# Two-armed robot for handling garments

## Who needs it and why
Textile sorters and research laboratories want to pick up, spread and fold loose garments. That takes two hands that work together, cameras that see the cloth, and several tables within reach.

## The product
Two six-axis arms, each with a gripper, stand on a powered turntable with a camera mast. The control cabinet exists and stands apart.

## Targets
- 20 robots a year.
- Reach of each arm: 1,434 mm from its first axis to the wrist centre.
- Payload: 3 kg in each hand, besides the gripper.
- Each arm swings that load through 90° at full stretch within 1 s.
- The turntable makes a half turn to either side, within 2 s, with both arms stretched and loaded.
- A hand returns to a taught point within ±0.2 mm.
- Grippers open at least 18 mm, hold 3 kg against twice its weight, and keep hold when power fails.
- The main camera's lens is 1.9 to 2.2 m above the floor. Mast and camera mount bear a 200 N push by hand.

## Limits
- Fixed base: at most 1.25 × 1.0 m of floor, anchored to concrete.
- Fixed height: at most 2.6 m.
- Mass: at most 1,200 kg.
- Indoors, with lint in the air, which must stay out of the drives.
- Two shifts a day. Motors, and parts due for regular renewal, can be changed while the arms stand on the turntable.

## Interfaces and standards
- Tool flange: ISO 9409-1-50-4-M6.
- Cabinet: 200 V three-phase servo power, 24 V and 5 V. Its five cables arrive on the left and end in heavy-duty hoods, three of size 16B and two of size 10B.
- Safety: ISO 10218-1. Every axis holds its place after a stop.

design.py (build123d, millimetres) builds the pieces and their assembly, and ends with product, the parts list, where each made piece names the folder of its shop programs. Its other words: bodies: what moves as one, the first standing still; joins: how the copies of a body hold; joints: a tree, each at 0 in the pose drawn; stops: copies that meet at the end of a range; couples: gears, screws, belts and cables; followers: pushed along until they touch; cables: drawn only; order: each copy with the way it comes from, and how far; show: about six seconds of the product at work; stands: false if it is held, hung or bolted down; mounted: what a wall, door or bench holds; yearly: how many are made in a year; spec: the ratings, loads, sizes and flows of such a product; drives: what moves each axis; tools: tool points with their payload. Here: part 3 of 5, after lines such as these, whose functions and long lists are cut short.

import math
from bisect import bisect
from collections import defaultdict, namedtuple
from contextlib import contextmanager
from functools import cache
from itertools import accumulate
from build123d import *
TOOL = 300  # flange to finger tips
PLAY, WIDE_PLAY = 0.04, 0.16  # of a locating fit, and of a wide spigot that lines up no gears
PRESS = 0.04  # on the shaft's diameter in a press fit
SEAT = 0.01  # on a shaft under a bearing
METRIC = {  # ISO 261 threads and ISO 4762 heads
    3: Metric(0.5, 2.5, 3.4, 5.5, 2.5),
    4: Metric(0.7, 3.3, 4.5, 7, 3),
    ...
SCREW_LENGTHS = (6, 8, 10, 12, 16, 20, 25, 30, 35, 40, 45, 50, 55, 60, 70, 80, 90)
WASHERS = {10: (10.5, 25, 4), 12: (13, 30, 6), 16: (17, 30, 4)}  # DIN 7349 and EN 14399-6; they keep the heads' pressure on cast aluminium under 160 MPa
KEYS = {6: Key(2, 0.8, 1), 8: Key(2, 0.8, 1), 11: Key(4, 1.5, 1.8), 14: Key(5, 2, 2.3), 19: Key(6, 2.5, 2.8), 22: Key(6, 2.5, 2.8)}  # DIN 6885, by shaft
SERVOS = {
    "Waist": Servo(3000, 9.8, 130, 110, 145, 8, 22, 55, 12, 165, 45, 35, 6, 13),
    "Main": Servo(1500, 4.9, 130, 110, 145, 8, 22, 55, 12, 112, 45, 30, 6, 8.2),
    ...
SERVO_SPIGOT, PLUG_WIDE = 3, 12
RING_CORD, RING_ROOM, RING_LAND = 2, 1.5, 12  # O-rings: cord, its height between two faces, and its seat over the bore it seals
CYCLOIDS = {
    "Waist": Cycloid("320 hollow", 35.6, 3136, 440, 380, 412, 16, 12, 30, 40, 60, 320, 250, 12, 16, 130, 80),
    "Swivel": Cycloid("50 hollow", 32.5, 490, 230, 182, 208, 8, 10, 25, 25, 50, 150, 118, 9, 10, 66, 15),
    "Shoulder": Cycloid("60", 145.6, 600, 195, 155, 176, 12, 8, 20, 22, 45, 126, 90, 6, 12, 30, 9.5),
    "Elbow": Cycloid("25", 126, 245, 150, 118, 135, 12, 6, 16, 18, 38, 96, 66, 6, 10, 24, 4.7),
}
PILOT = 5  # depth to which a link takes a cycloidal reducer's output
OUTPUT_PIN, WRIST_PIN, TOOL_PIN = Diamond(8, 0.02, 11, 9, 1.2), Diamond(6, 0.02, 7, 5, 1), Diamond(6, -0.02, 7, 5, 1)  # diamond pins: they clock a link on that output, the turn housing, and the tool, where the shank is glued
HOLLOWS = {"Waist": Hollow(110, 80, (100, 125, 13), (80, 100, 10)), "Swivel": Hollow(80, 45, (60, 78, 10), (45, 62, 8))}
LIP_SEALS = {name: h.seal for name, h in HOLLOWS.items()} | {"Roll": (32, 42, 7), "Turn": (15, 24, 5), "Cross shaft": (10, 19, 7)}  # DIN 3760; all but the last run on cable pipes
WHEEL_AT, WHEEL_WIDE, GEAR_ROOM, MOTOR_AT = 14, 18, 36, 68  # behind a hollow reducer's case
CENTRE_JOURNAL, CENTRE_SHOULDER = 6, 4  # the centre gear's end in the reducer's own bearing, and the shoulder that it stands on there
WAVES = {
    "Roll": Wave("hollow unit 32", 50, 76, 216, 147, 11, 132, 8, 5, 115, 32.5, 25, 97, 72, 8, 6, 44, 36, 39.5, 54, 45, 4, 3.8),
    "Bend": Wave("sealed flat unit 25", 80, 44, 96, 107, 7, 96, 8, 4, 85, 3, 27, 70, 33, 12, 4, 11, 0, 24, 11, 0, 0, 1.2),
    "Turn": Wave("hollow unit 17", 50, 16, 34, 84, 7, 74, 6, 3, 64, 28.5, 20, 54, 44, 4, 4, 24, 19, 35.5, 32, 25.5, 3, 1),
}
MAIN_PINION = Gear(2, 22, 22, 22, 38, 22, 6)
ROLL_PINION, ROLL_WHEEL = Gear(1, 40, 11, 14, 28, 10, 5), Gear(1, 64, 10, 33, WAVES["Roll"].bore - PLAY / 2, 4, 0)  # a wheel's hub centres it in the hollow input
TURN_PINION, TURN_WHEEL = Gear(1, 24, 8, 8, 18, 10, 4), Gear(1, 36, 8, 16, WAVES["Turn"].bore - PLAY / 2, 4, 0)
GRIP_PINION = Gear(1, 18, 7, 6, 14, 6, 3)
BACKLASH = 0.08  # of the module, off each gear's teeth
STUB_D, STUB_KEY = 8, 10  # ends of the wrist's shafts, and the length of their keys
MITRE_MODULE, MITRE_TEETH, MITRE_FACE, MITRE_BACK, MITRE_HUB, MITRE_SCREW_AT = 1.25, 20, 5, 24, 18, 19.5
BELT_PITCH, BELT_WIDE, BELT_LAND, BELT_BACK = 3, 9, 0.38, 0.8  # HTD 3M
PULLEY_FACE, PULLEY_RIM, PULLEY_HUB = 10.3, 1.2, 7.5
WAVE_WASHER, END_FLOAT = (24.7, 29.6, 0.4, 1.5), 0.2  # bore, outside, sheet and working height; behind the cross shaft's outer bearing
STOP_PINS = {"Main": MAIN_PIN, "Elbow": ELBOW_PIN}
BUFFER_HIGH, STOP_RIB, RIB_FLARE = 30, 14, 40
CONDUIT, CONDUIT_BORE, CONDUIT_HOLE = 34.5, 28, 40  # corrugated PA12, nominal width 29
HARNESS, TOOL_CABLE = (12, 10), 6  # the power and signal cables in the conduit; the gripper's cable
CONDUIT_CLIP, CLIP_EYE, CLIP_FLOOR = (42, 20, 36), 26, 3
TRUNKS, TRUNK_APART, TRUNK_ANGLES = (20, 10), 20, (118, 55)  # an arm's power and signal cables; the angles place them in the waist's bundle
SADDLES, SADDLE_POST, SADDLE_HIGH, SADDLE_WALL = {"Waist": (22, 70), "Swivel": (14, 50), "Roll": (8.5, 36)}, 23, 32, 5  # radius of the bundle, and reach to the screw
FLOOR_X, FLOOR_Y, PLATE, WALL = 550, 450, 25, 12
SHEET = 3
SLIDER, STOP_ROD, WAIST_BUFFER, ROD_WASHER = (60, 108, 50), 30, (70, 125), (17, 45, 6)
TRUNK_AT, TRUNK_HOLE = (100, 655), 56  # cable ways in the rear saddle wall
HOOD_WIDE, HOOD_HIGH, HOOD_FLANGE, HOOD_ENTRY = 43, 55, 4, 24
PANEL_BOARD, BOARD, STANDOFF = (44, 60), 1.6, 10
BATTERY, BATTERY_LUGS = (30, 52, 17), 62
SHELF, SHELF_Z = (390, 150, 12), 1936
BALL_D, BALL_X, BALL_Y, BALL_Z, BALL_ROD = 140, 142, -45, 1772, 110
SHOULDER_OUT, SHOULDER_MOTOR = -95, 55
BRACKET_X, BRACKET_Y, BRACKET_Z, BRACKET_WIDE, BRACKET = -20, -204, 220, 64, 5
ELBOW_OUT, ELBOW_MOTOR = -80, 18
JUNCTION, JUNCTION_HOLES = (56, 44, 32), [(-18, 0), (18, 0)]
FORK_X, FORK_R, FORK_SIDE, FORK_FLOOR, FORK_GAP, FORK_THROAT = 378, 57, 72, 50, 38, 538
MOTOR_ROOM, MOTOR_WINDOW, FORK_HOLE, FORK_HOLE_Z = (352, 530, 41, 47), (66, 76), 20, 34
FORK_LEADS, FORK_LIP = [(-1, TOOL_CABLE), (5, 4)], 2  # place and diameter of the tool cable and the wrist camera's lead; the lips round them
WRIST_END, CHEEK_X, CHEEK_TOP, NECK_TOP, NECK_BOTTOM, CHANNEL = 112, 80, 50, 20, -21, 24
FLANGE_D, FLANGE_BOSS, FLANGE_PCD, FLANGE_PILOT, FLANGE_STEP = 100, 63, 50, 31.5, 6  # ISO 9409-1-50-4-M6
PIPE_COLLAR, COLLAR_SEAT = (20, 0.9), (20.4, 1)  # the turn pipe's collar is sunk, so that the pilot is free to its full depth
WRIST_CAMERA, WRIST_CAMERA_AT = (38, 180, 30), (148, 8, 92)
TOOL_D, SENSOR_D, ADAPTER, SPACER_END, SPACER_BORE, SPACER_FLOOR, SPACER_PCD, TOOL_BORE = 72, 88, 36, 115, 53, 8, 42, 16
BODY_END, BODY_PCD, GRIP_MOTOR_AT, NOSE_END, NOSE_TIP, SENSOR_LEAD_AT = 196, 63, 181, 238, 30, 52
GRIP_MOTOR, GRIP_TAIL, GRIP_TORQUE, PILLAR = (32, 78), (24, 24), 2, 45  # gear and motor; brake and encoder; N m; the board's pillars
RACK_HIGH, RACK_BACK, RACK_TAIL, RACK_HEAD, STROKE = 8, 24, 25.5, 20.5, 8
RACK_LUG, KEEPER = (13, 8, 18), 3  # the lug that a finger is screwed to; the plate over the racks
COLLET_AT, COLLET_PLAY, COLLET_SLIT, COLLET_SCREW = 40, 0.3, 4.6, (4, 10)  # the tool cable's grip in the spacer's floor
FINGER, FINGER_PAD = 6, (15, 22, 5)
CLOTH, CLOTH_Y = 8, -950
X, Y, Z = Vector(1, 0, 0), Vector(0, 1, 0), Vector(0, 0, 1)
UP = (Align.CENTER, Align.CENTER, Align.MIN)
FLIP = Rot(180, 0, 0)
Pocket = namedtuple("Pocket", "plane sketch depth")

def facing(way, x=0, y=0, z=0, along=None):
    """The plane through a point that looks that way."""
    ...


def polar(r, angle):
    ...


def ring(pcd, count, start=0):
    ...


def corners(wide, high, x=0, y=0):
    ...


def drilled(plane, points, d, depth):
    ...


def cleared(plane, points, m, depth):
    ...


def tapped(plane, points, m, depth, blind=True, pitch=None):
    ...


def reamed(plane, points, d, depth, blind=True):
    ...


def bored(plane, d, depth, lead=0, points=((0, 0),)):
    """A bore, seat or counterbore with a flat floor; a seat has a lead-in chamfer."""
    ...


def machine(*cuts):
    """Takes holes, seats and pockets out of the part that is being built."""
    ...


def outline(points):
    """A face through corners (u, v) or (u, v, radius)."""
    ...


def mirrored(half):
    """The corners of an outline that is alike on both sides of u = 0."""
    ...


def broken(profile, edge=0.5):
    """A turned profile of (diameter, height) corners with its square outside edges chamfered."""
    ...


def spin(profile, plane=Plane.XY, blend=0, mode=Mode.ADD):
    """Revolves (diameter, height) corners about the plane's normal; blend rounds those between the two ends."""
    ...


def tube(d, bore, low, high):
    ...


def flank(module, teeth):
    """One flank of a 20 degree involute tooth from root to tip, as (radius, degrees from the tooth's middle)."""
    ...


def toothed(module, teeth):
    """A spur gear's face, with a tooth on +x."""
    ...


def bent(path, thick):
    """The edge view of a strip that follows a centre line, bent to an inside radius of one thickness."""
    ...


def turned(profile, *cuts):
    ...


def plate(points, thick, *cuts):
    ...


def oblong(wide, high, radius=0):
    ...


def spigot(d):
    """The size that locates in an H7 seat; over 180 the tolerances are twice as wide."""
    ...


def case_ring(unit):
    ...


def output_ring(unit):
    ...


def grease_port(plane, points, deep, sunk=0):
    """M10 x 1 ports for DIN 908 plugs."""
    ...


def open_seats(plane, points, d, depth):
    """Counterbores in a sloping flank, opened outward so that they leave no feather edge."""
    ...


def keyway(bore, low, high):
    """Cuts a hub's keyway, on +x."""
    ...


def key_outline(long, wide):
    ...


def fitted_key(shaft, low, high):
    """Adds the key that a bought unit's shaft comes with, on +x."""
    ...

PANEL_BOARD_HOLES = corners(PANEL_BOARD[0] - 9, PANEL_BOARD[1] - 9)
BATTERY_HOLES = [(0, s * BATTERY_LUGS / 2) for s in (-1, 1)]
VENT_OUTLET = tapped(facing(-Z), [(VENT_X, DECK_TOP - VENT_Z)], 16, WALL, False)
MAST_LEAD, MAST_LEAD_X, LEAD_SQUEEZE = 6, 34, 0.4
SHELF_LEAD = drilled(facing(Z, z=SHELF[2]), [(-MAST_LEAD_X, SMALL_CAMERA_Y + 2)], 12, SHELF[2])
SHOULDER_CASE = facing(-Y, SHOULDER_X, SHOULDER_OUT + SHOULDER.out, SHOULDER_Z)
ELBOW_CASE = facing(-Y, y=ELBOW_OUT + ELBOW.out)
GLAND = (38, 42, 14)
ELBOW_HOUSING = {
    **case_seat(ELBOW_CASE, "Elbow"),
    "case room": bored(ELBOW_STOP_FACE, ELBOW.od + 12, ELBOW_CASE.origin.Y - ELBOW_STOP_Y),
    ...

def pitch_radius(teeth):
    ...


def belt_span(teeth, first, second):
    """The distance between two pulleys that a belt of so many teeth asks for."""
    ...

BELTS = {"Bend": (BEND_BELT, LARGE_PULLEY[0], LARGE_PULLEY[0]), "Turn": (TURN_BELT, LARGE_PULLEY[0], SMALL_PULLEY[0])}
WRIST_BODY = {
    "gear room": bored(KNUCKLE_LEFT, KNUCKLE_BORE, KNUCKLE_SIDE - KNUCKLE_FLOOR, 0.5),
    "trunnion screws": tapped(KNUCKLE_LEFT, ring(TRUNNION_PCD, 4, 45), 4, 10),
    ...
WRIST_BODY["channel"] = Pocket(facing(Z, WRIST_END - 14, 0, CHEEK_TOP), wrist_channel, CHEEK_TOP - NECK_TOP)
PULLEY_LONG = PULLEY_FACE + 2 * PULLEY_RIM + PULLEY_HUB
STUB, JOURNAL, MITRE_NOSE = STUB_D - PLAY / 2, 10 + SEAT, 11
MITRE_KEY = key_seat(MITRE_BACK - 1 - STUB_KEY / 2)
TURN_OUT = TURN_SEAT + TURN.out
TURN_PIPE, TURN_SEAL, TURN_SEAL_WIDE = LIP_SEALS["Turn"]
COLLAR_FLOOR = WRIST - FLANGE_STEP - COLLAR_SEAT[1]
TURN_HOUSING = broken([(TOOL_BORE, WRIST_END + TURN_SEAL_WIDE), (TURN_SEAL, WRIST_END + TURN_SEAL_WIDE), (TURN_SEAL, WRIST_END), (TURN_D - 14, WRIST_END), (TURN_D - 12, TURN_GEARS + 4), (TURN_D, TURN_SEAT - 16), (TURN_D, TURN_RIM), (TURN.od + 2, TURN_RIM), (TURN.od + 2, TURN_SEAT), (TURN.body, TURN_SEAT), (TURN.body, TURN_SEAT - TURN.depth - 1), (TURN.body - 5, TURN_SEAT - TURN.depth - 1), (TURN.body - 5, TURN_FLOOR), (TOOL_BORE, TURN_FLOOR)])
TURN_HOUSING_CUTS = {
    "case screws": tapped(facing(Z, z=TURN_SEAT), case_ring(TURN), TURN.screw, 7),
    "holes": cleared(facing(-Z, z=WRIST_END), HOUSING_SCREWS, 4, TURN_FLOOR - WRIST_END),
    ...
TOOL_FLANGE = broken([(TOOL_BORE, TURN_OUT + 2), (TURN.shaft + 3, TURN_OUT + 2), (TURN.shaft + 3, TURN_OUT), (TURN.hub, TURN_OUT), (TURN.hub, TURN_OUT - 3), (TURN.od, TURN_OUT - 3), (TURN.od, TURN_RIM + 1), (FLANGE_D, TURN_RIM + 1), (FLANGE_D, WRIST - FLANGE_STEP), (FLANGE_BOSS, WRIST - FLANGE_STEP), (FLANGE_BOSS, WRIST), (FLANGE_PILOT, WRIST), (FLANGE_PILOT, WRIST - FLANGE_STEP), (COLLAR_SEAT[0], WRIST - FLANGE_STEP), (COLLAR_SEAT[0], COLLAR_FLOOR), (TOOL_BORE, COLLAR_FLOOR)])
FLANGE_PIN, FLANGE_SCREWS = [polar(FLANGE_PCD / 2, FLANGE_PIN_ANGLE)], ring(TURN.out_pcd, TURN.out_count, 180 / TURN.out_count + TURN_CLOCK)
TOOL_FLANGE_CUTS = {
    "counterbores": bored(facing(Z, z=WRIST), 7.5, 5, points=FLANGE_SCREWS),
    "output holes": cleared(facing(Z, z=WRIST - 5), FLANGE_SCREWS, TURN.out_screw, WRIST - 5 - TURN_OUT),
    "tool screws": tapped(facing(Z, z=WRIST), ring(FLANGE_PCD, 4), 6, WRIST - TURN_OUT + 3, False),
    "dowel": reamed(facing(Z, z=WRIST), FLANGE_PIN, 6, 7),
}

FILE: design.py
TURN_LINER = broken([(12.5, WRIST_END), (TURN_PIPE - 1, WRIST_END), (TURN_PIPE, WRIST_END + 1.5), (TURN_PIPE, TURN_OUT), (TOOL_BORE + PRESS, TURN_OUT + 2), (TOOL_BORE + PRESS, COLLAR_FLOOR), (PIPE_COLLAR[0], COLLAR_FLOOR), (PIPE_COLLAR[0], COLLAR_FLOOR + PIPE_COLLAR[1]), (12.5, COLLAR_FLOOR + PIPE_COLLAR[1])], 0.3)


def make_turn_pipe():  # keeps the tool cable off the spinning input shaft
    return turned(TURN_LINER)


def make_turn_housing():
    return turned(TURN_HOUSING, *TURN_HOUSING_CUTS.values())


def make_tool_flange():
    return turned(TOOL_FLANGE, *TOOL_FLANGE_CUTS.values())


CAMERA_PATH = [(CHEEK_X, CHEEK_TOP + SHEET / 2), (WRIST_END - 4, CHEEK_TOP + SHEET / 2), (WRIST_END - 4, WRIST_CAMERA_AT[2] - SHEET / 2), (WRIST_CAMERA_AT[0] + 16, WRIST_CAMERA_AT[2] - SHEET / 2)]
CAMERA_BRACKET_WIDE = 72
CAMERA_BRACKET_HOLES = [cleared(facing(Z, x, 0, z), WRIST_BODY["camera screws"].points, m, SHEET) for x, z, m in ((CHEEK_X + 8, CHEEK_TOP + SHEET, 5), (WRIST_CAMERA_AT[0], WRIST_CAMERA_AT[2], 4))]


def make_camera_bracket():
    with BuildPart() as bracket:
        extrude(Plane.XZ * bent(CAMERA_PATH, SHEET), amount=CAMERA_BRACKET_WIDE / 2, both=True)
        machine(*CAMERA_BRACKET_HOLES)
    return bracket.part


# ---------------------------------------------------------------- Gripper: z along the tool, the fingers open along y
# The pinion drives each rack with 111 N. Less the friction of its ways, 64 N reach the pad: the pair holds 3 kg at 2.6 g.
RACK_AT, RACK_PITCH_LINE = BODY_END - RACK_HIGH, GRIP_PINION.module * GRIP_PINION.teeth / 2
RACK_FRONT = RACK_PITCH_LINE - GRIP_PINION.module
GRIP_MOTOR_RING, GRIP_MOTOR_SEAT = ring(26, 2, 90), GRIP_MOTOR_AT + 4
LUG_FRONT, NOSE_AT = RACK_BACK - RACK_LUG[0], BODY_END + KEEPER
SHUT = FINGER_PAD[2] - RACK_LUG[1]  # a jaw's travel until the pads meet
JAW_REACH = RACK_LUG[1] + FINGER + STROKE
FINGER_SCREWS = [(x, RACK_LUG[2] - 3.5) for x in (LUG_FRONT + 3.5, RACK_BACK - 3.5)]
NOSE_SCREWS, KEEPER_SCREWS, BODY_SCREWS = ring(60, 2, 90), ring(41, 2, 90), corners(*polar(BODY_PCD, 12))
NOSE_SEAT, SCREW_WAY = 5, 7.5


def adapter_profile(d):
    return broken([(TOOL_BORE, -3), (FLANGE_PILOT - PLAY, -3), (FLANGE_PILOT - PLAY, 0), (d, 0), (d, ADAPTER), (25, ADAPTER), (25, ADAPTER - 4), (TOOL_BORE, ADAPTER - 4)])


ADAPTER_CUTS = {
    "counterbores": bored(facing(Z, z=ADAPTER), 11, ADAPTER - 20, points=ring(FLANGE_PCD, 4)),
    "holes": cleared(facing(Z, z=20), ring(FLANGE_PCD, 4), 6, 20),
    "screws": tapped(facing(Z, z=ADAPTER), ring(SPACER_PCD, 4, 45), 5, 11),
    "dowel": reamed(facing(-Z), [(u, -v) for u, v in FLANGE_PIN], 6, 7),
}
SPACER = broken([(TOOL_BORE, ADAPTER - 3), (25 - PLAY, ADAPTER - 3), (25 - PLAY, ADAPTER), (TOOL_D, ADAPTER), (TOOL_D, SPACER_END), (SPACER_BORE, SPACER_END), (SPACER_BORE, ADAPTER + SPACER_FLOOR), (TOOL_BORE, ADAPTER + SPACER_FLOOR)])
GRIP_BOARD_D, GRIP_BOARD_HOLES, BODY_BACK = 50, ring(41, 2), facing(-Z, z=SPACER_END - 3)
SPACER_CUTS = {
    "holes": cleared(facing(-Z, z=ADAPTER), ADAPTER_CUTS["screws"].points, 5, SPACER_FLOOR),
    "screws": tapped(facing(Z, z=SPACER_END), BODY_SCREWS, 4, 10),
    "lead hole": drilled(facing(X, TOOL_D / 2, 0, SENSOR_LEAD_AT), [(0, 0)], 12, (TOOL_D - SPACER_BORE) / 2 + 2),  # passes the force sensor's plug
    "screw way": cleared(facing(X, TOOL_D / 2, 0, COLLET_AT), [(0, 0)], COLLET_SCREW[0], (TOOL_D - TOOL_BORE) / 2 - COLLET_SCREW[1]),
    "collet screw": tapped(facing(X, TOOL_BORE / 2 + COLLET_SCREW[1], 0, COLLET_AT), [(0, 0)], COLLET_SCREW[0], COLLET_SCREW[1] + 1, False),
}
GRIPPER_BODY = broken([(GRIP_MOTOR[0] + 1, SPACER_END - 3), (SPACER_BORE - PLAY, SPACER_END - 3), (SPACER_BORE - PLAY, SPACER_END), (TOOL_D + 4, SPACER_END), (TOOL_D + 4, BODY_END), (22, BODY_END), (22, GRIP_MOTOR_SEAT), (16.1, GRIP_MOTOR_SEAT), (16.1, GRIP_MOTOR_AT), (GRIP_MOTOR[0] + 1, GRIP_MOTOR_AT)])
BODY_GRIP = 42


def rack_ways():
    with BuildSketch() as ways, Locations([(s * (RACK_FRONT + RACK_BACK) / 2, 0) for s in (-1, 1)]):
        Rectangle(RACK_BACK - RACK_FRONT + 0.2, TOOL_D + 30)
    return ways.sketch


GRIPPER_BODY_CUTS = {
    "ways": Pocket(facing(Z, z=BODY_END), rack_ways, RACK_HIGH + 0.1),
    "counterbores": bored(facing(Z, z=BODY_END), 8, BODY_END - SPACER_END - BODY_GRIP, points=BODY_SCREWS),
    "holes": cleared(facing(-Z, z=SPACER_END), BODY_SCREWS, 4, BODY_GRIP),
    "motor counterbores": bored(facing(Z, z=BODY_END), 6, BODY_END - GRIP_MOTOR_SEAT, points=GRIP_MOTOR_RING),
    "motor holes": cleared(facing(Z, z=GRIP_MOTOR_SEAT), GRIP_MOTOR_RING, 3, GRIP_MOTOR_SEAT - GRIP_MOTOR_AT),
    "nose screws": tapped(facing(Z, z=BODY_END), NOSE_SCREWS, 4, 10),
    "keeper screws": tapped(facing(Z, z=BODY_END), KEEPER_SCREWS, 4, 11),
    "pillars": tapped(BODY_BACK, GRIP_BOARD_HOLES, 3, 8),
}


def make_tool_adapter():
    return turned(adapter_profile(TOOL_D), *ADAPTER_CUTS.values())


def make_tool_spacer():
    return turned(SPACER, *SPACER_CUTS.values())


def make_cable_collet():
    """A slit collet that clips over the tool cable. A set screw closes it, so that neither pull nor twist reaches the gripper board's plug."""
    floor, d, bore = ADAPTER + SPACER_FLOOR, TOOL_BORE - COLLET_PLAY, TOOL_CABLE - 0.2
    with BuildPart() as collet:
        spin(broken([(bore, ADAPTER - 3), (d, ADAPTER - 3), (d, floor), (TOOL_BORE + 5, floor), (TOOL_BORE + 5, floor + 2), (bore, floor + 2)]))
        with Locations((0, TOOL_BORE / 2, 0)):
            Box(COLLET_SLIT, TOOL_BORE, SPACER_END, align=UP, mode=Mode.SUBTRACT)
    return collet.part


def make_gripper_body():
    return turned(GRIPPER_BODY, *GRIPPER_BODY_CUTS.values())


def make_rack_keeper():
    """Holds the racks down in their ways; lug and finger stop on the ends of its windows."""
    top = facing(Z, z=KEEPER)
    with BuildPart() as keeper:
        with BuildSketch():
            Circle(TOOL_D / 2 + 2)
            Circle(GRIP_PINION.hub / 2 + 0.5, mode=Mode.SUBTRACT)
            with PolarLocations(0, 2), Locations(((LUG_FRONT + RACK_BACK) / 2, (SHUT + JAW_REACH) / 2)):
                Rectangle(RACK_LUG[0] + 1, JAW_REACH - SHUT, mode=Mode.SUBTRACT)
        extrude(amount=KEEPER)
        machine(cleared(top, NOSE_SCREWS + KEEPER_SCREWS, 4, KEEPER), drilled(top, BODY_SCREWS, SCREW_WAY, KEEPER))
    return keeper.part


def make_gripper_nose():
    knee, tip, long = RACK_AT + RACK_LUG[2] + 2, facing(Z, z=NOSE_END), NOSE_END - NOSE_AT
    with BuildPart() as nose:
        spin([(0, NOSE_AT), (TOOL_D + 4, NOSE_AT), (TOOL_D + 2, knee), (2 * JAW_REACH + 12, NOSE_END), (0, NOSE_END)], blend=12)
        wedge = mirrored([(TOOL_D / 2 + 7, NOSE_AT), (NOSE_TIP / 2, NOSE_END)])
        extrude(Plane.XZ * outline(wedge), amount=TOOL_D, both=True, mode=Mode.INTERSECT)
        window = mirrored([(RACK_BACK + 0.6, NOSE_AT), (RACK_BACK + 0.6, knee), (11, NOSE_END)])
        extrude(Plane.XZ * outline(window), amount=JAW_REACH + 0.5, both=True, mode=Mode.SUBTRACT)
        machine(open_seats(tip, NOSE_SCREWS, SCREW_WAY, long - NOSE_SEAT), cleared(tip, NOSE_SCREWS, 4, long), drilled(tip, BODY_SCREWS, SCREW_WAY, long))
        machine(bored(facing(-Z, z=NOSE_AT), SCREW_WAY, 4.5, points=KEEPER_SCREWS))
    return nose.part


RACK_CUTS = {"holes": cleared(facing(Y, y=RACK_LUG[1]), [(x, -z) for x, z in FINGER_SCREWS], 3, RACK_LUG[1])}
RACK_GAPS = [k * math.pi * GRIP_PINION.module for k in range(-5, 4)]
RACK_PLAN = [(RACK_FRONT, -RACK_TAIL, 1), (RACK_BACK, -RACK_TAIL, 1), (RACK_BACK, RACK_HEAD, 1), (RACK_FRONT, RACK_HEAD, 1)]
LUG_PLAN = [(LUG_FRONT, 0), (RACK_BACK, 0), (RACK_BACK, RACK_LUG[1]), (LUG_FRONT, RACK_LUG[1])]
FINGER_THREADS = tapped(facing(Z, z=FINGER), FINGER_SCREWS, 3, FINGER, False)


def make_rack():
    m, slope = GRIP_PINION.module, math.tan(math.radians(20))
    half = (math.pi / 2 + BACKLASH) * m / 2
    gap = [(RACK_PITCH_LINE + depth, s * (half - depth * slope)) for depth, s in ((-m, -1), (1.25 * m, -1), (1.25 * m, 1), (-m, 1))]
    with BuildPart() as rack:
        with BuildSketch():
            add(outline(RACK_PLAN))
            with Locations([(0, y) for y in RACK_GAPS]):
                Polygon(*gap, align=None, mode=Mode.SUBTRACT)
        extrude(amount=RACK_HIGH)
        extrude(outline(LUG_PLAN), amount=RACK_LUG[2])
        machine(*RACK_CUTS.values())
    return rack.part


def make_finger():
    long, tip, knee = TOOL - RACK_AT, FINGER_PAD[0] / 2, RACK_LUG[2] + 1
    shape = [(RACK_BACK, RACK_HIGH), (RACK_BACK, knee, 6), (tip + 3, 48, 20), (tip, long, 4), (-tip, long, 4), (-tip, 27, 4), (LUG_FRONT, knee, 3), (LUG_FRONT, RACK_HIGH)]
    return plate(shape, FINGER, FINGER_THREADS)


def make_finger_pad():
    return plate(oblong(*FINGER_PAD[:2], 4), FINGER_PAD[2])


def make_gripper_board():
    with BuildPart() as board:
        Cylinder(GRIP_BOARD_D / 2, BOARD, align=UP)
        machine(drilled(facing(Z, z=BOARD), GRIP_BOARD_HOLES, 3.2, BOARD))
    return board.part


def panel_board():
    return plate(oblong(*PANEL_BOARD), BOARD, drilled(facing(Z, z=BOARD), PANEL_BOARD_HOLES, 3.2, BOARD))


def make_battery_board():
    return panel_board()


def make_fuse_board():
    return panel_board()


# ---------------------------------------------------------------- Bought units: servo motors
# The flange face is z = 0 and the shaft points to +z; the plugs stand on +y and their leads leave toward -x.
def servo_plugs(s):
    """Where the power lead and the encoder lead leave their plugs."""
    return [(-0.25 * s.side, 0.6 * s.side, z) for z in (0.15 * s.side - s.stator, -s.stator - s.brake - PLUG_WIDE / 2)]


def servo_plug(s, z, wide):
    """A keyed socket with its angled plug."""
    with Locations(facing(Y, 0, 0.38 * s.side, z)):
        Box(0.3 * s.side, wide, 0.14 * s.side, align=UP)
    with Locations(facing(Y, -0.05 * s.side, 0.51 * s.side, z)):
        Box(0.4 * s.side, wide - 1, 0.18 * s.side, align=UP)


@cache
def make_servo_stator(name):
    s = SERVOS[name]
    with BuildPart() as stator:
        with BuildSketch():
            RectangleRounded(s.side, s.side, 0.08 * s.side)
        extrude(amount=-s.flange)
        with BuildSketch():
            RegularPolygon(s.side / 2 - 0.5, 8, major_radius=False, rotation=22.5)
        extrude(amount=-s.stator)
        spin(broken(tube(s.spigot - PLAY, 0, -1, SERVO_SPIGOT)))
        servo_plug(s, servo_plugs(s)[0][2], 0.22 * s.side)
        spin(tube(0.56 * s.side + 1, 0, 10 - s.stator, -s.flange - 4), mode=Mode.SUBTRACT)
        machine(drilled(facing(Z, z=SERVO_SPIGOT), [(0, 0)], s.shaft + 1.1, s.stator + SERVO_SPIGOT), cleared(facing(Z), ring(s.pcd, 4, 45), s.screw, s.flange))
    return stator.part

@cache
def make_servo_brake(name):
    s = SERVOS[name]
    with BuildPart() as brake:
        with BuildSketch(Plane.XY.offset(-s.stator)):
            RegularPolygon(s.side / 2 - 2, 8, major_radius=False, rotation=22.5)
        extrude(amount=-s.brake)
        chamfer(brake.edges().group_by(Axis.Z)[0], 0.05 * s.side)
        machine(bored(facing(Z, z=-s.stator), 0.7 * s.side + 2, 5), drilled(facing(Z, z=-s.stator), [(0, 0)], s.shaft + 1.6, s.brake))
    return brake.part


@cache
def make_servo_encoder(name):
    s = SERVOS[name]
    top = -s.stator - s.brake
    with BuildPart() as encoder:
        spin(broken(tube(0.8 * s.side, 0, top - s.encoder, top + 10), 0.1 * s.side))
        servo_plug(s, servo_plugs(s)[1][2], PLUG_WIDE)
        split(bisect_by=Plane.XY.offset(top), keep=Keep.BOTTOM)
        machine(bored(facing(Z, z=top), 0.55 * s.side, s.encoder / 2))
    return encoder.part


def shaft_thread(s):
    return tapped(facing(Z, z=s.reach), [(0, 0)], s.end_screw, 16)


@cache
def make_servo_rotor(name):
    """Shaft with its key, magnets, brake disc and code disc."""
    s = SERVOS[name]
    tail = -s.stator - s.brake - 6
    with BuildPart() as rotor:
        spin(broken(tube(s.shaft - PLAY / 2, 0, 0, s.reach)))
        for d, low, high in ((s.shaft + 1, tail, SERVO_SPIGOT), (0.56 * s.side, 10.2 - s.stator, -s.flange - 4.2), (0.7 * s.side, -s.stator - 4.7, -s.stator - 0.3), (0.45 * s.side, tail, tail + 2)):
            spin(tube(d, 0, low, high))
        fitted_key(s.shaft, 11, s.reach - 1)
        if s.end_screw:
            machine(shaft_thread(s))
    return rotor.part


# ---------------------------------------------------------------- Bought units: cycloidal reducers
# The case's flange seats on z = 0 and the output looks to +z.


def disc_room(c):
    """Between the carrier's two flanges, where the cycloid discs roll in the pin ring."""
    return 9 - c.depth, c.out - 2.4 * c.out_screw


def cycloid_threads(c):
    return tapped(facing(Z, z=c.out), output_ring(c), c.out_screw, 1.8 * c.out_screw)


def cycloid_dowel(c):
    return reamed(facing(Z, z=c.out), [(c.out_pcd / 2, 0)], OUTPUT_PIN.d, OUTPUT_PIN.head + 1)


def cranks(c, start=0):
    return ring((c.hub + c.bore) / 2, 3, start)


@cache
def make_cycloid_case(name):
    c = CYCLOIDS[name]
    low, high = disc_room(c)
    with BuildPart() as case:
        spin(broken([(c.hub + 0.1, -c.depth), (spigot(c.body), -c.depth), (spigot(c.body), 0), (c.od, 0), (c.od, c.flange), (c.body, c.flange), (c.body, c.out - PILOT - 2), (c.hub + 0.1, c.out - PILOT - 2)], 1))
        spin(tube(c.hub + 2, c.hub - 6, low + 0.1, high - 0.1))
        spin(tube(c.body, c.body - 1.6 * RING_CORD, -8, -8 + 1.35 * RING_CORD), mode=Mode.SUBTRACT)
        machine(cleared(facing(Z, z=c.flange), case_ring(c), c.screw, c.flange))
    return case.part


@cache
def make_cycloid_ring(name):
    with BuildPart() as seal:
        Torus(CYCLOIDS[name].body / 2 - 0.3 * RING_CORD, RING_CORD / 2)
    return seal.part


@cache
def make_face_ring(d):
    with BuildPart() as seal, Locations((0, 0, RING_ROOM / 2)):
        Torus((d - RING_CORD) / 2, RING_CORD / 2)
    return seal.part


@cache
def make_cycloid_carrier(name):
    c = CYCLOIDS[name]
    low, high = disc_room(c)
    with BuildPart() as carrier:
        spin(tube(spigot(c.hub), c.bore, -c.depth, low))
        if name in HOLLOWS:
            spin(tube(c.bore, c.bore - 2 * CENTRE_SHOULDER, CENTRE_JOURNAL + END_FLOAT - c.depth, low))
        with Locations(Plane.XY.offset(low)), Locations(cranks(c, 60)):
            Cylinder((c.hub - c.bore) / 8, high - low, align=UP)
        spin(broken(tube(spigot(c.hub), c.bore, high, c.out)))
        machine(cycloid_threads(c), cycloid_dowel(c), drilled(facing(Z, z=low), cranks(c), (c.hub - c.bore) / 6, low + c.depth))
        machine(drilled(facing(Z, z=low), ring(c.hub - 10, 3, 60), 6, low + c.depth))
    return carrier.part


@cache
def make_cycloid_discs(name):
    """Two discs half a turn apart on three crankshafts, each with its planet wheel; the teeth aren't drawn."""
    c = CYCLOIDS[name]
    low, high = disc_room(c)
    with BuildPart() as discs:
        for throw, z in ((1, low + 0.3), (-1, (low + high) / 2 + 0.3)):
            with BuildSketch(Plane.XY.offset(z)):
                with Locations((throw, 0)):
                    Circle(c.hub / 2 - 4.3)
                Circle(c.bore / 2 + 1, mode=Mode.SUBTRACT)
                with Locations(cranks(c, 60)):
                    Circle((c.hub - c.bore) / 8 + 2, mode=Mode.SUBTRACT)
            extrude(amount=(high - low) / 2 - 0.6)
        with Locations(Plane.XY.offset(-c.depth - 11)), Locations(cranks(c)):
            Cylinder((c.hub - c.bore) / 12, high + c.depth + 11, align=UP)
            Cylinder((c.hub - c.bore) / 4 - 0.3, 9, align=UP)
    return discs.part


@cache
def make_cycloid_input(name):
    """The input gear, bored for the motor's shaft; in a hollow reducer the centre gear, which the motor's pinion drives."""
    c = CYCLOIDS[name]
    with BuildPart() as wheel:
        if name in HOLLOWS:
            h, floor = HOLLOWS[name], -c.depth - GEAR_ROOM
            extrude(Pos(0, 0, -c.depth - WHEEL_AT) * toothed(MAIN_PINION.module, h.teeth), amount=WHEEL_WIDE, dir=-Z)
            spin(broken([(0, floor - h.bearing[2]), (h.bearing[0] + SEAT, floor - h.bearing[2]), (h.bearing[0] + SEAT, floor), (h.bearing[0] + 5, floor), (h.bearing[0] + 5, floor + 8), (c.bore - 0.1, floor + 8), (c.bore - 0.1, CENTRE_JOURNAL - c.depth), (0, CENTRE_JOURNAL - c.depth)]))
            Hole(h.pipe / 2 + 2)
        else:
            s, flange = INPUT_MOTORS[name]
            spin(broken(tube(s.shaft + 13, 0, flange + 8, min(flange + s.reach + 8, -c.depth - 11.5))))
            spin(broken(tube(c.bore - 0.1, 0, flange + 10, 8 - c.depth)))
            machine(bored(facing(-Z, z=flange + 8), s.shaft, s.reach - 8, 0.5), cleared(facing(-Z, z=flange), [(0, 0)], shaft_thread(s).d, -flange))
            keyway(s.shaft, flange, flange + s.reach - 0.5)
    return wheel.part


INPUT_MOTORS = {"Shoulder": (SERVOS["Main"], SHOULDER_CASE.origin.Y - SHOULDER_MOTOR), "Elbow": (SERVOS["Elbow"], ELBOW_CASE.origin.Y - ELBOW_MOTOR)}


# ---------------------------------------------------------------- Bought units: strain wave reducers with crossed roller bearings
def wave_threads(w):
    return tapped(facing(Z, z=w.out), output_ring(w), w.out_screw, 2 * w.out_screw + 2.5)


def wave_end_threads(w):
    return tapped(facing(-Z, z=-w.end), ring(w.end_pcd, 4), w.end_screw, w.end - w.depth - 0.2, False)


@cache
def make_wave_case(name):
    w = WAVES[name]
    profile = [(w.shaft + 0.1, -w.depth), (w.body - PLAY, -w.depth), (w.body - PLAY, 0), (w.od, 0), (w.od, w.flange), (w.body - PLAY, w.flange), (w.body - PLAY, w.out - 4), (w.hub + 0.1, w.out - 4)]
    race = [(w.hub + 0.1, 11), (w.hub + 6.1, 8), (w.hub + 0.1, 5), (w.hub + 0.1, 2), (w.shaft + 0.1, 2)]
    generator = [(w.shaft + 0.1, -10), (0.7 * w.body + 1, -10), (0.7 * w.body + 1, -21), (w.shaft + 0.1, -21)] if w.bore else []
    return turned(broken(profile + race + generator), cleared(facing(Z, z=w.flange), case_ring(w), w.screw, w.flange))


@cache
def make_wave_output(name):
    w, d = WAVES[name], WAVES[name].hub - PLAY
    return turned(broken([(w.shaft + 0.9, 2.3), (d, 2.3), (d, 5), (d + 6, 8), (d, 11), (d, w.out), (w.shaft + 0.9, w.out)]), wave_threads(w))


@cache
def make_wave_input(name):
    w = WAVES[name]
    with BuildPart() as shaft:
        spin(broken(tube(w.shaft - PLAY / 2, w.bore, -w.end, w.out + (1 if w.bore else -1))))
        if w.bore:
            spin(tube(w.end_d, w.bore, -w.end, -w.depth - 0.2))
            spin(tube(0.7 * w.body, w.bore, -20.8, -10.2))
            machine(wave_end_threads(w))
        else:
            spin(tube(w.shaft + 4, 0, -w.depth - 1, -w.depth - 0.1))
            spin(tube(w.shaft + 0.6, 0, 2.1, 6))
            fitted_key(w.shaft, 1 - w.end, -w.depth - 4)
    return shaft.part


# ---------------------------------------------------------------- Bought drive parts
def pulley_thread(pulley):
    _, bore, hub = pulley
    return tapped(facing(X, hub / 2, 0, PULLEY_LONG - PULLEY_HUB / 2), [(0, 0)], 4, (hub - bore) / 2 + 1, False)


@cache
def make_pulley(pulley):
    teeth, bore, hub = pulley
    r = pitch_radius(teeth) - BELT_LAND
    with BuildPart() as wheel:
        with BuildSketch(Plane.XY.offset(PULLEY_RIM)):
            Circle(r)
            with PolarLocations(r - 0.3, teeth):
                Circle(0.95, mode=Mode.SUBTRACT)
        extrude(amount=PULLEY_FACE)
        with Locations((0, 0, 0), (0, 0, PULLEY_RIM + PULLEY_FACE)):
            Cylinder(r + 2, PULLEY_RIM, align=UP)
        spin(tube(hub, 0, PULLEY_LONG - PULLEY_HUB, PULLEY_LONG))
        Hole(bore / 2)
        keyway(bore, 0, PULLEY_LONG)
        machine(pulley_thread(pulley))
    return wheel.part


@cache
def make_belt(name):  # its teeth are left out
    _, first, second = BELTS[name]
    span = belt_span(*BELTS[name])
    slant = math.degrees(math.asin((pitch_radius(first) - pitch_radius(second)) / span))
    with BuildPart() as belt:
        with BuildSketch():
            for out, mode in ((BELT_BACK, Mode.ADD), (-BELT_LAND, Mode.SUBTRACT)):
                with BuildLine():
                    a = CenterArc((0, 0), pitch_radius(first) + out, 90 - slant, 180 + 2 * slant)
                    b = CenterArc((span, 0), pitch_radius(second) + out, slant - 90, 180 - 2 * slant)
                    Line(a @ 1, b @ 0)
                    Line(b @ 1, a @ 0)
                make_face(mode=mode)
        extrude(amount=BELT_WIDE / 2, both=True)
    return belt.part


MITRE_THREAD = tapped(facing(X, MITRE_HUB / 2, 0, MITRE_SCREW_AT), [(0, 0)], 4, 6, False)


@cache
def make_mitre_gear():  # its curved teeth are drawn straight
    """The pitch cone's apex is the origin."""
    r, lean = MITRE_MODULE * MITRE_TEETH / 2, math.sqrt(0.5)
    cone = r / lean
    toe = 1 - MITRE_FACE / cone
    side = [polar(*p) for p in flank(MITRE_MODULE, MITRE_TEETH / lean)]
    side = [(side[0][0] - 0.5, side[0][1])] + side
    heel = [Vector(u * lean, s * v, (2 * cone - u) * lean) for s, points in ((1, side), (-1, side[::-1])) for u, v in points]
    root_r, root_z = r - 1.25 * MITRE_MODULE * lean, r + 1.25 * MITRE_MODULE * lean
    with BuildPart() as wheel:
        spin([(STUB_D, MITRE_NOSE), (2 * root_r * toe - 2, root_z * toe - 0.1), (2 * root_r * toe - 0.2, root_z * toe - 0.1), (2 * root_r + 0.2, root_z + 0.1), (MITRE_HUB, root_z + 2.5), (MITRE_HUB, MITRE_BACK), (STUB_D, MITRE_BACK)])
        with PolarLocations(0, MITRE_TEETH):
            add(Solid.make_loft([Wire.make_polygon(heel), Wire.make_polygon([p * toe for p in heel])], True))
        keyway(STUB_D, 0, MITRE_BACK)
        machine(MITRE_THREAD)
    return wheel.part


@cache
def make_bearing_ring(size, outer):
    bore, d, wide = size
    race, ball = bore + 0.32 * (d - bore), 0.3 * (d - bore)
    with BuildPart() as half:
        spin(broken(tube(d, race + 0.4, 0, wide), 0.3) if outer else tube(race, bore, 0, wide))
        with Locations((0, 0, wide / 2)):
            Torus((bore + d) / 4, ball / 2 - 0.1 * outer, mode=Mode.ADD if outer else Mode.SUBTRACT)
    return half.part


@cache
def make_lip_seal(name):
    d, od, wide = LIP_SEALS[name]
    heel, lip, shell = (d + share * (od - d) for share in (0.15, 0.3, 0.8))
    return turned([(heel, 0), (od - 1, 0), (od, 0.8), (od, wide), (shell, wide), (shell, 0.3 * wide), (lip, 0.3 * wide), (lip, 0.95 * wide), (heel, 0.95 * wide), (d, 0.72 * wide)])


def make_wave_washer():
    """Three waves, pressed from a free height of 2.2 mm."""
    bore, d, sheet, high = WAVE_WASHER
    rims = [Edge.make_spline([(*polar(size / 2, a), (high - sheet) * (1 + math.cos(math.radians(3 * a))) / 2) for a in range(0, 360, 10)], periodic=True) for size in (bore, d)]
    with BuildPart() as washer:
        extrude(Face.make_surface_from_curves(*rims), amount=sheet, dir=Z)
    return washer.part


GRIP_MOTOR_THREADS = tapped(facing(Z), GRIP_MOTOR_RING, 3, 5)


@cache
def make_gripper_motor():
    (d, long), (tail_d, tail) = GRIP_MOTOR, GRIP_TAIL
    return turned([(0, -long - tail), (tail_d, -long - tail), (tail_d, -long), (d, -long), (d, 0), (16, 0), (16, 2), (6.1, 2), (6.1, -6), (14, -6), (14, -10), (0, -10)], GRIP_MOTOR_THREADS)


@cache
def make_gripper_motor_shaft():
    with BuildPart() as shaft:
        spin(broken([(0, -9.9), (13, -9.9), (13, -6.1), (6 - PLAY / 2, -6.1), (6 - PLAY / 2, 20), (0, 20)], 0.3))
        fitted_key(GRIP_PINION.bore, 7.5, 19.5)
    return shaft.part


# ---------------------------------------------------------------- Bought fasteners and fittings
def socket(across, top, deep):
    extrude(Pos(0, 0, top) * hexagon(across), amount=-deep, mode=Mode.SUBTRACT)


@cache
def make_screw(m, long):
    head, point = METRIC[m].head, min(0.12 * m, 0.6)
    with BuildPart() as screw:
        spin([(0, -long), (m - 2 * point, -long), (m, point - long), (m, 0), (head, 0), (head, 0.9 * m), (head - 0.2 * m, m), (0, m)])
        socket(METRIC[m].socket, m, 0.55 * m)
    return screw.part


@cache
def make_set_screw(m, long):
    with BuildPart() as screw:
        spin([(0, -long), (0.76 * m, -long), (m, 0.12 * m - long), (m, 0), (0, 0)])
        socket(m / 2, 0, 0.4 * long)
    return screw.part


@cache
def make_dowel(d, long):
    return turned(broken(tube(d, 0, 0, long), 0.1 * d))


def make_diamond_pin(size):
    """The shank lies under z = 0. The head bears on two lands, along y, so that its hole may be 0.12 off along x."""
    d, over, shank, head, land = size
    r = (d - PLAY) / 2
    crown = math.sqrt(r**2 - land**2 / 4)
    with BuildPart() as pin:
        spin(broken(tube(2 * r, 0, -shank, head), 0.1 * d))
        with BuildSketch(), PolarLocations(0, 2):
            Polygon((land / 2, -crown), (d, -crown), (d, crown), (land / 2, crown), (land / 2 + crown * math.tan(math.radians(30)), 0), align=None)
        extrude(amount=head, mode=Mode.SUBTRACT)
        spin([(0, -shank), (0.8 * d, -shank), (d + over, 0.1 * d - shank), (d + over, 0), (0, 0)])
    return pin.part


@cache
def make_washer(m):
    bore, d, thick = WASHERS[m]
    return turned(tube(d, bore, 0, thick))


def make_shaft_key():
    with BuildPart() as key:
        extrude(key_outline(STUB_KEY, KEYS[STUB_D].wide), amount=KEYS[STUB_D].wide)
    return key.part


@cache
def make_grease_plug():
    with BuildPart() as plug:
        spin(broken([(0, -8), (10, -8), (10, 0), (14, 0), (14, 3), (0, 3)]))
        socket(5, 3, 5)
    return plug.part


FITTING_HIGH, OUTLET_NIPPLE = 16, 26
OUTLET_PORT = grease_port(facing(Z, z=FITTING_HIGH), [(0, 0)], 10)


def hexagon(across):
    with BuildSketch() as flats:
        RegularPolygon(across / 2, 6, major_radius=False)
    return flats.sketch


def make_hose_fitting():
    with BuildPart() as fitting:
        extrude(hexagon(14), amount=FITTING_HIGH)
        spin(tube(10, 0, -8, 0))
        Hole(3)
    return fitting.part


def make_grease_outlet():
    with BuildPart() as outlet:
        extrude(hexagon(22), amount=FITTING_HIGH)
        spin([(0, -OUTLET_NIPPLE), (13, -OUTLET_NIPPLE), (13, -WALL), (VENT_OUTLET.d, -WALL), (VENT_OUTLET.d, 0), (0, 0)])
        Hole(3)
        machine(OUTLET_PORT)
    return outlet.part


def standoff_thread(high):
    return tapped(facing(Z, z=high), [(0, 0)], 3, 7.5, False)


@cache
def make_standoff(high):
    with BuildPart() as post:
        extrude(hexagon(5.5), amount=high)
        spin(tube(3, 0, -6, 0))
        machine(standoff_thread(high))
    return post.part


SLOT_NUT_THREAD = tapped(facing(Z, z=-1), [(0, 0)], 8, 11, False)


@cache
def make_slot_nut():
    with BuildPart() as nut:
        extrude(Plane.YZ * outline(mirrored([(4.8, -1), (4.8, -5), (9.6, -5), (9.6, -8.8), (6.4, -12)])), amount=10, both=True)
        machine(SLOT_NUT_THREAD)
    return nut.part


@cache
def make_buffer(pin):
    return turned(broken(tube(pin.sleeve, pin.shank - 0.5, 0, BUFFER_HIGH), 1))


def make_waist_buffer():
    return turned(broken(tube(WAIST_BUFFER[0], STOP_ROD - 0.5, 0, WAIST_BUFFER[1]), 1))


def make_rod_washer():
    bore, d, thick = ROD_WASHER
    return turned(tube(d, bore, 0, thick))


LUG_THICK, LUG_BARREL = 1, (8.5, 0, 12)


def make_earth_lug():
    with BuildPart() as lug:
        with BuildSketch():
            Circle(6)
            Rectangle(LUG_BARREL[0], 5, align=(Align.MIN, Align.CENTER))
            Circle(3.2, mode=Mode.SUBTRACT)
        extrude(amount=LUG_THICK)
        with Locations(LUG_BARREL[:2]):
            Cylinder(3, LUG_BARREL[2], align=UP)
    return lug.part


def grommet(hole, wall):
    bore, lip = hole - 5.6, hole + (5 if hole > 20 else 2)
    return turned(broken([(bore, -3), (lip, -3), (lip, 0), (hole, 0), (hole, wall), (lip, wall), (lip, wall + 3), (bore, wall + 3)], 1))


def make_conduit_grommet():
    return grommet(CONDUIT_HOLE, BRACKET)


def cord_grip(hole, wall, leads):
    """A split bung that grips each of its leads, given as (place, diameter)."""
    top = facing(Z, z=wall + 3)
    return turned(broken([(0, 0), (hole, 0), (hole, wall), (hole + 5, wall), (hole + 5, wall + 3), (0, wall + 3)], 1), *(drilled(top, [(x, 0)], d, wall + 3) for x, d in leads))


def make_trunk_grommet():
    return cord_grip(TRUNK_HOLE, WALL, zip((TRUNK_APART / 2, -TRUNK_APART / 2), TRUNKS))


def make_mast_lead_grommet():
    return cord_grip(TRUNK_HOLE, WALL, [(s * MAST_LEAD, MAST_LEAD) for s in (-1, 1)])


def make_sensor_grommet(leads):
    return cord_grip(SPACER_CUTS["lead hole"].d, (TOOL_D - SPACER_BORE) / 2, [(0, 4)] * leads)


def make_fork_grommet(leads):
    """Soft lips close round each lead and let it slide; they are slit, so that its plug can pass."""
    wall = FORK_THROAT - MOTOR_ROOM[1]
    low, high = (wall - FORK_LIP) / 2, (wall + FORK_LIP) / 2
    with BuildPart() as lips:
        add(grommet(FORK_HOLE, wall))
        spin([(0, low), (FORK_HOLE - 2, low), (FORK_HOLE - 2, high), (0, high)])
        machine(*(drilled(facing(Z, z=wall), [(x, 0)], d, wall) for x, d in leads))
    return lips.part


def make_conduit_clip():
    wide, long, high = CONDUIT_CLIP
    with BuildPart() as clip:
        Box(wide, long, high, align=UP)
        machine(drilled(facing(Y, 0, long / 2, CLIP_EYE), [(0, 0)], CONDUIT, long), bored(facing(Z, z=high), 10, high - CLIP_FLOOR), cleared(facing(-Z), [(0, 0)], 5, CLIP_FLOOR))
    return clip.part


def make_cable_tie(name):
    d = 2 * SADDLES[name][0] + SADDLE_WALL
    with BuildPart() as tie:
        spin(tube(d + 2.6, d, 0, 4.8))
        with Locations((d / 2 + 3.5, 0, 2.4)):
            Box(6, 8, 7.6)
    return tie.part


def make_lead_grommet():
    return grommet(ELBOW_HOUSING["lead hole"].d, 26)


def make_shelf_grommet():
    return grommet(SHELF_LEAD.d, SHELF[2])


def make_conduit_gland():
    """A split insert that holds the conduit's end in the notch of the cable box."""
    with BuildPart() as gland:
        Box(*GLAND, align=UP)
        with Locations((0, 0, -3), (0, 0, GLAND[2])):
            Box(GLAND[0] + 6, GLAND[1], 3, align=UP)
        Hole(CONDUIT / 2)
    return gland.part


def make_lock_nut():
    with BuildPart() as nut:
        with BuildSketch():
            RegularPolygon(9, 6, major_radius=False)
            Circle(6, mode=Mode.SUBTRACT)
        extrude(amount=10.8)
    return nut.part


def hood_gland(hood):
    return 0, -hood.long / 2 - 22, HOOD_HIGH - 20


@cache
def make_connector(hood):
    """Panel housing with its coded insert, and the hood latched on it."""
    with BuildPart() as connector:
        extrude(outline(oblong(HOOD_WIDE - 4, hood.long, 5)), amount=HOOD_HIGH)
        fillet(connector.edges().group_by(Axis.Z)[-1], 4)
        extrude(outline(oblong(HOOD_WIDE, hood.flange, 4)), amount=HOOD_FLANGE)
        with Locations((0, 0, 20)):
            Box(HOOD_WIDE + 4, hood.long - 20, 8)
        spin(tube(HOOD_ENTRY, 0, -24, 0), facing(-Y, *hood_gland(hood)))
        extrude(outline(oblong(hood.cut_out[0] - 2, hood.cut_out[1] - 3, 3)), amount=-12)
        machine(cleared(facing(Z, z=HOOD_FLANGE), corners(*hood.holes), 4, HOOD_FLANGE))
    return connector.part


JUNCTION_FEET = tapped(facing(-Z), JUNCTION_HOLES, 4, 9)
JUNCTION_PLUGS = [(13 * i, 14 * j) for j in (-1, 0, 1) for i in (-1.5, -0.5, 0.5, 1.5)]


@cache
def make_harness_junction():
    """The harness's twelve keyed sockets pass the swivel pipe and the conduit one behind the other, and then clip into this frame."""
    with BuildPart() as junction:
        extrude(outline(oblong(*JUNCTION[:2], 3)), amount=JUNCTION[2])
        with Locations(Plane.XY.offset(JUNCTION[2])), Locations(JUNCTION_PLUGS):
            Box(11, 10, PLUG_WIDE, align=UP)
        machine(JUNCTION_FEET)
    return junction.part


@cache
def make_battery():
    with BuildPart() as pack:
        extrude(outline(oblong(*BATTERY[:2], 4)), amount=BATTERY[2])
        extrude(outline(oblong(10, BATTERY_LUGS + 8, 3)), amount=SHEET)
        machine(cleared(facing(Z, z=SHEET), BATTERY_HOLES, 3, SHEET))
    return pack.part


# ---------------------------------------------------------------- Bought sensors, and the garment
CAMERA_FOOT = tapped(facing(-Z), [(0, 0)], 6, 10)
WRIST_CAMERA_FEET = tapped(facing(-Z, y=-WRIST_CAMERA_AT[1]), WRIST_BODY["camera screws"].points, 4, 7)
BALL_THREAD = tapped(facing(Z, z=BALL_D / 2 + 12), [(0, 0)], 12, 24)


def make_force_sensor():
    with BuildPart() as sensor:
        spin(adapter_profile(SENSOR_D))
        spin(tube(SENSOR_D, SENSOR_D - 5, 24, 27), mode=Mode.SUBTRACT)
        machine(*ADAPTER_CUTS.values())
    return sensor.part


def make_wrist_camera():
    deep, wide, high = WRIST_CAMERA
    with BuildPart() as camera:
        extrude(facing(X, -deep / 2, 0, high / 2) * outline(oblong(wide, high, 9)), amount=deep)
        fillet(camera.edges().group_by(Axis.X)[0], 6)
        machine(WRIST_CAMERA_FEET, bored(facing(X, deep / 2, 0, high / 2), 14, 2, points=[(-45, 0), (8, 0), (32, 0)]))
    return camera.part


def make_mast_camera():
    with BuildPart() as camera:
        extrude(outline(oblong(72, 46, 8)), amount=40)
        spin(tube(44, 0, 40, 72))
        extrude(Pos(0, 0, 72) * outline(oblong(62, 70, 8)), amount=68)
        spin(broken([(0, 0), (50, 0), (50, 65), (42, 65), (42, 60), (0, 60)], 1), facing(-Y, z=106))
        machine(CAMERA_FOOT)
    return camera.part


def make_small_camera():
    with BuildPart() as camera:
        extrude(outline(oblong(32, 29, 4)), amount=62)
        spin(broken([(0, 0), (27, 0), (27, 40), (21, 40), (21, 37), (0, 37)]), facing(Y, z=42))
        machine(CAMERA_FOOT)
    return camera.part


def make_ball():
    with BuildPart() as ball:
        Sphere(BALL_D / 2)
        spin([(0, BALL_D / 2 - 8), (40, BALL_D / 2 - 8), (26, BALL_D / 2 + 12), (0, BALL_D / 2 + 12)])
        machine(BALL_THREAD)
    return ball.part


def make_ball_rod():
    return turned(tube(12, 0, -BALL_ROD, 0))


SWEATER = [
    [(858, -214, 178), (975, -224, 204), (1135, -220, 218), (1215, -213, 246), (1300, -206, 262), (1372, -202, 290)],
    [(922, -300, -246), (1160, -272, -236), (1280, -246, -190), (1368, -222, -170)],
    [(962, 282, 372), (1075, 266, 364), (1190, 268, 352), (1255, 240, 340), (1356, 230, 312)],
]
KNIT_ROLL, KNIT_THICK, SWEATER_YOKE, SWEATER_SAG = 60, 34, 1296, 1340


def make_sweater():
    with BuildPart() as sweater:
        for k, rows in enumerate(SWEATER):
            heights = [rows[0][0], *(z for z in range(SWEATER_YOKE - 8 * KNIT_ROLL + 4 * k, SWEATER_YOKE + 10, KNIT_ROLL // 5) if z > rows[0][0] + 3), rows[-1][0]]
            for z in heights:
                a, b = next((a, b) for a, b in zip(rows, rows[1:]) if z <= b[0])
                left, right = (u + (v - u) * (z - a[0]) / (b[0] - a[0]) for u, v in zip(a[1:], b[1:]))
                swell = abs(math.sin(math.pi * (SWEATER_YOKE + 4 * k - z) / KNIT_ROLL)) * (z < SWEATER_YOKE)
                with BuildSketch(Plane.XY.offset(z)), Locations(((left + right) / 2, 0)):
                    SlotOverall(right - left, CLOTH - min(k, 1) + (KNIT_THICK - CLOTH - 6 * min(k, 1)) * swell)
            loft(ruled=True)
        with Locations(facing(Y, 50, 0, SWEATER_SAG + 900)):
            Cylinder(900, 2 * KNIT_THICK, mode=Mode.SUBTRACT)
    return sweater.part


# ---------------------------------------------------------------- Putting it together
# Each copy is placed once, on its body and at its step of the order of assembly.
HOME = Location()
places, bodies, standard = defaultdict(list), defaultdict(list), {}
joints, joins, couples, followers, stops, drives, tools, cables, order, groups = ([] for _ in range(10))
benches = [order]


def point(frame, *local):
    return tuple((frame * Pos(*local)).position)


def heading(frame, local):
    return tuple((frame * Pos(*local)).position - frame.position)


def copy(piece, body, place):
    places[piece].append(place)
    bodies[body].append(name := f"{piece}-{len(places[piece])}")
    return name


def step(names, frame=HOME, way=Z, travel=150):
    benches[-1].append({"put": names, "from": heading(frame, way), "travel": travel})
    return names


def put(piece, body, place, way=Z, travel=150):
    return step([copy(piece, body, place)], place, way, travel)[0]


def join(kind, first, *others):
    joins.extend([first, other, kind] for other in others)
    return first


@contextmanager
def bench(name, frame, way=Z, travel=250):
    """What is put inside is built aside, and then goes in as one."""
    benches.append([])
    yield
    groups.append({"group": name, "steps": benches.pop()})
    step([f"@{name}"], frame, way, travel)


def spots(frame, cut):
    return [frame * cut.plane.location * Pos(*p) for p in cut.points]


def fasten(body, frame, cut, grip, travel=70, piece="Screw", singly=False, washers=False):
    """Cap screws through so much grip into these threads, as long as the threads allow; class 12.9 on the drives and 8.8 elsewhere, all with thread locker."""
    layers = []
    if washers:
        layers.append([copy(f"Washer M{cut.d}", body, at * Pos(0, 0, grip)) for at in spots(frame, cut)])
        grip += WASHERS[cut.d][2]
    long = max(n for n in SCREW_LENGTHS if n <= grip + cut.depth - 1.5 * cut.pitch * cut.blind + 0.01)
    standard[name := f"{piece} M{cut.d}x{long}"] = {"bought": f"ISO4762 M{cut.d}x{long}", "finish": "blackened steel" if piece == "Screw" else "zinc steel"}
    layers.append([copy(name, body, at * Pos(0, 0, grip)) for at in spots(frame, cut)])
    for names in [[one] for layer in layers for one in layer] if singly else layers:
        step(names, frame, cut.plane.z_dir, travel)


def dowel(body, frame, cut, long, host):
    standard[name := f"Dowel {cut.d}x{long}"] = {"bought": f"ISO2338 {cut.d}x{long}"}
    join("press", host, *step([copy(name, body, at * Pos(0, 0, -cut.depth)) for at in spots(frame, cut)], frame, cut.plane.z_dir, 50))


def diamond_pin(body, frame, cut, host):
    """Pressed into the cut's last hole. It only clocks the mating piece, so its lands stand square to the line to the pilot or dowel that centres it."""
    join("press", host, put(f"Diamond pin {cut.d}", body, spots(frame, cut)[-1], travel=50))


def face_ring(body, place, d, way=Z):
    """An O-ring that keeps a gear room's grease from passing between two bolted faces."""
    standard[name := f"Face O-ring {d}"] = {"bought": f"O-ring {d - 2 * RING_CORD} x {RING_CORD} NBR", "material": "rubber NBR", "finish": "black rubber", "grams": round(d / 80, 1)}
    put(name, body, place, way)


def buffers(size, body, frame, cut, host):
    """End stops beyond the controller's range. The sleeve takes a slow overrun; a crash bends the pin, and both are then renewed."""
    for at in spots(frame, cut):
        join("press", put(f"{size} stop pin", body, at), host, put(f"{size} buffer", body, at * Pos(0, 0, STOP_PINS[size].proud - BUFFER_HIGH)))


def earth(body, frame, cut):
    put("Earth lug", body, *spots(frame, cut), travel=40)
    fasten(body, frame, cut, LUG_THICK, piece="Bright screw")


def grub_screw(body, frame, m, long, tip, z):
    """A set screw along +x, with thread locker."""
    standard[name := f"Set screw M{m}x{long}"] = {"bought": f"ISO4026 M{m}x{long}"}
    put(name, body, frame * facing(X, tip + long, 0, z).location, travel=max(20, 4 * long))


def set_screw(body, frame, m, shaft, z):
    """Its tip bears on the key, and keeps the hub from sliding along the shaft."""
    grub_screw(body, frame, m, m, shaft / 2 + KEYS[shaft].proud, z)


def shaft_key(body, frame, seat):
    put("Shaft key", body, frame * seat.plane.offset(-seat.depth).location, travel=8)


def pinion(piece, g, body, place, way=-Z):
    name = put(piece, body, place, way, 70)
    set_screw(body, place, g.screw, g.bore, g.wide + g.hub_long / 2)
    return name


def mitre_gear(body, place):
    shaft_key(body, place, MITRE_KEY)
    name = put("Mitre gear", body, place, -Z, 40)
    set_screw(body, place, MITRE_THREAD.d, STUB_D, MITRE_SCREW_AT)
    return name


def grease_plugs(body, frame, cut, travel=60):
    """Every gear room has an inlet and an outlet, and runs in semi-fluid gear grease."""
    step([copy("Grease plug", body, port) for port in spots(frame, cut)], frame, cut.plane.z_dir, travel)


def tie_harness(name, body, frame, cut):
    at = frame * cut.plane.location
    saddle = put(f"{name} saddle", body, at, travel=50)
    fasten(body, frame, cut, SADDLE_POST)
    tie = join("tie", copy(f"{name} cable tie", body, at * Pos(SADDLE_WALL / 2, 0, SADDLE_POST + 2)), saddle)
    benches[-1].append({"put": [tie], "in_place": "tied"})


def bearing(size, inner_body, outer_body, place, way=Z):
    name = "Bearing {}x{}".format(*size)
    return step([copy(f"{name} inner", inner_body, place), copy(f"{name} outer", outer_body, place)], place, way)


def hinge(name, on, frame, axis=Z, **more):
    joints.append({"name": name, "type": "hinge", "on": on, "moves": name, "at": point(frame, 0, 0, 0), "axis": heading(frame, axis), **more})


def couple(follows, drive, ratio, follower, driver, **more):
    couples.append({"follows": follows, "drive": drive, "ratio": ratio, "between": [follower, driver], **more})


def servo(size, joint, body, place, ratio, efficiency, limits, speed, **more):
    """A servo on that body; the joint's rating is what the motor gives through the gearing, or what the reducer bears."""
    names = step([copy(f"{size} servo {part}", f"{joint} rotor" if part == "rotor" else body, place) for part in ("stator", "rotor", "brake", "encoder")], place, -Z)
    hinge(f"{joint} rotor", body, place)
    torque = SERVOS[size].torque * ratio * efficiency
    drives.append({"joint": joint, "by": names[:2], "rated": round(min(torque, limits[0])), "peak": round(min(3 * torque, limits[1])), "speed": speed, "brake": True, **more})
    return names[1]


def cycloid(size, joint, body, out_body, frame, seat, pilot, cuts, housing, motor_size, motor_plane, speed, sense):
    """A cycloidal joint: case and motor on one body, the output carrier in the other's pilot. Gives the carrier's frame."""
    c, at, motor = CYCLOIDS[size], frame * seat.location, frame * motor_plane.location * FLIP
    h, rotor, out = HOLLOWS.get(size), f"{joint} rotor", pilot * FLIP * Pos(0, 0, PILOT - c.out)
    input_body = f"{joint} centre gear" if h else rotor
    wheel = copy(f"{size} reducer input", input_body, at * Rot(0, 0, 180 / h.teeth) if h else motor * Pos(0, 0, -INPUT_MOTORS[size][1]))
    if h:
        floor = at * Pos(0, 0, -c.depth - GEAR_ROOM - h.bearing[2])
        join("press", put(f"{size} lip seal", body, floor * Pos(0, 0, -h.seal[2] - 1)), housing)
        with bench(input_body, at):  # the centre gear comes loose and gets its bearing on the press; the outer ring then drops into the housing, warmed to 80 C
            step([wheel], at)
            inner, outer = bearing(h.bearing, input_body, body, floor, -Z)
    with bench(f"{joint} reducer", at):
        _, carrier, *_ = step([
            copy(f"{size} reducer case", body, at),
            copy(f"{size} reducer carrier", out_body, out),
            copy(f"{size} reducer discs", out_body, out),
            *([] if h else [wheel]),
        ])
        put(f"{size} O-ring", body, at * Pos(0, 0, -8 + 0.675 * RING_CORD), -Z)
    fasten(body, frame, cuts["case screws"], c.flange)
    face_ring(body, motor * Pos(0, 0, SERVO_SPIGOT), SERVOS[motor_size].spigot, -Z)
    spur = h.teeth / MAIN_PINION.teeth if h else 1
    rating = (c.ratio * spur, 0.8, (c.rated, 2.5 * c.rated), speed)
    if h:
        with bench(f"{joint} motor", motor, -Z):
            servo(motor_size, joint, body, motor, *rating)
            small = pinion("Main pinion", MAIN_PINION, rotor, motor * Pos(0, 0, SERVOS[motor_size].reach) * FLIP)
        join("press", inner, wheel)
        join("press", outer, housing)
        hinge(input_body, body, floor)
    else:
        s, flange = INPUT_MOTORS[size]
        servo(motor_size, joint, body, motor, *rating)
        fasten(rotor, motor, shaft_thread(s), 8 - c.depth - flange - s.reach, 130)
    couple(input_body, joint, sense * c.ratio, wheel, carrier, unit=True)
    if h:
        couple(rotor, input_body, -spur, small, wheel)
    fasten(body, frame, cuts["motor screws"], SERVOS[motor_size].flange, 260)
    grease_plugs(body, frame, cuts["grease"], 260)
    face_ring(out_body, out * Pos(0, 0, c.out), c.bore + RING_LAND)
    return out


def wave(size, joint, body, out_body, at, out, sense=1, turn=0):
    """A strain wave unit, with the spur wheel on its hollow input if it has one. The faces round the wrist's gear rooms get liquid gasket."""
    w, shaft = WAVES[size], at * Rot(0, 0, turn)
    _, output, generator = step([copy(f"{size} reducer case", body, at), copy(f"{size} reducer output", out_body, out), copy(f"{size} reducer input", f"{joint} input", shaft)], at, -Z)
    hinge(f"{joint} input", body, at)
    couple(f"{joint} input", joint, -sense * w.ratio, generator, output, unit=True)
    if w.bore:
        g = {"Roll": ROLL_WHEEL, "Turn": TURN_WHEEL}[size]
        wheel = put(f"{size} wheel", f"{joint} input", shaft * Pos(0, 0, -w.end - g.wide), -Z, 30)
        fasten(f"{joint} input", shaft, wave_end_threads(w), g.wide)
        return wheel


def named(cuts, word):
    return {name.removeprefix(f"{word} "): c for name, c in cuts.items() if name.startswith(word)}
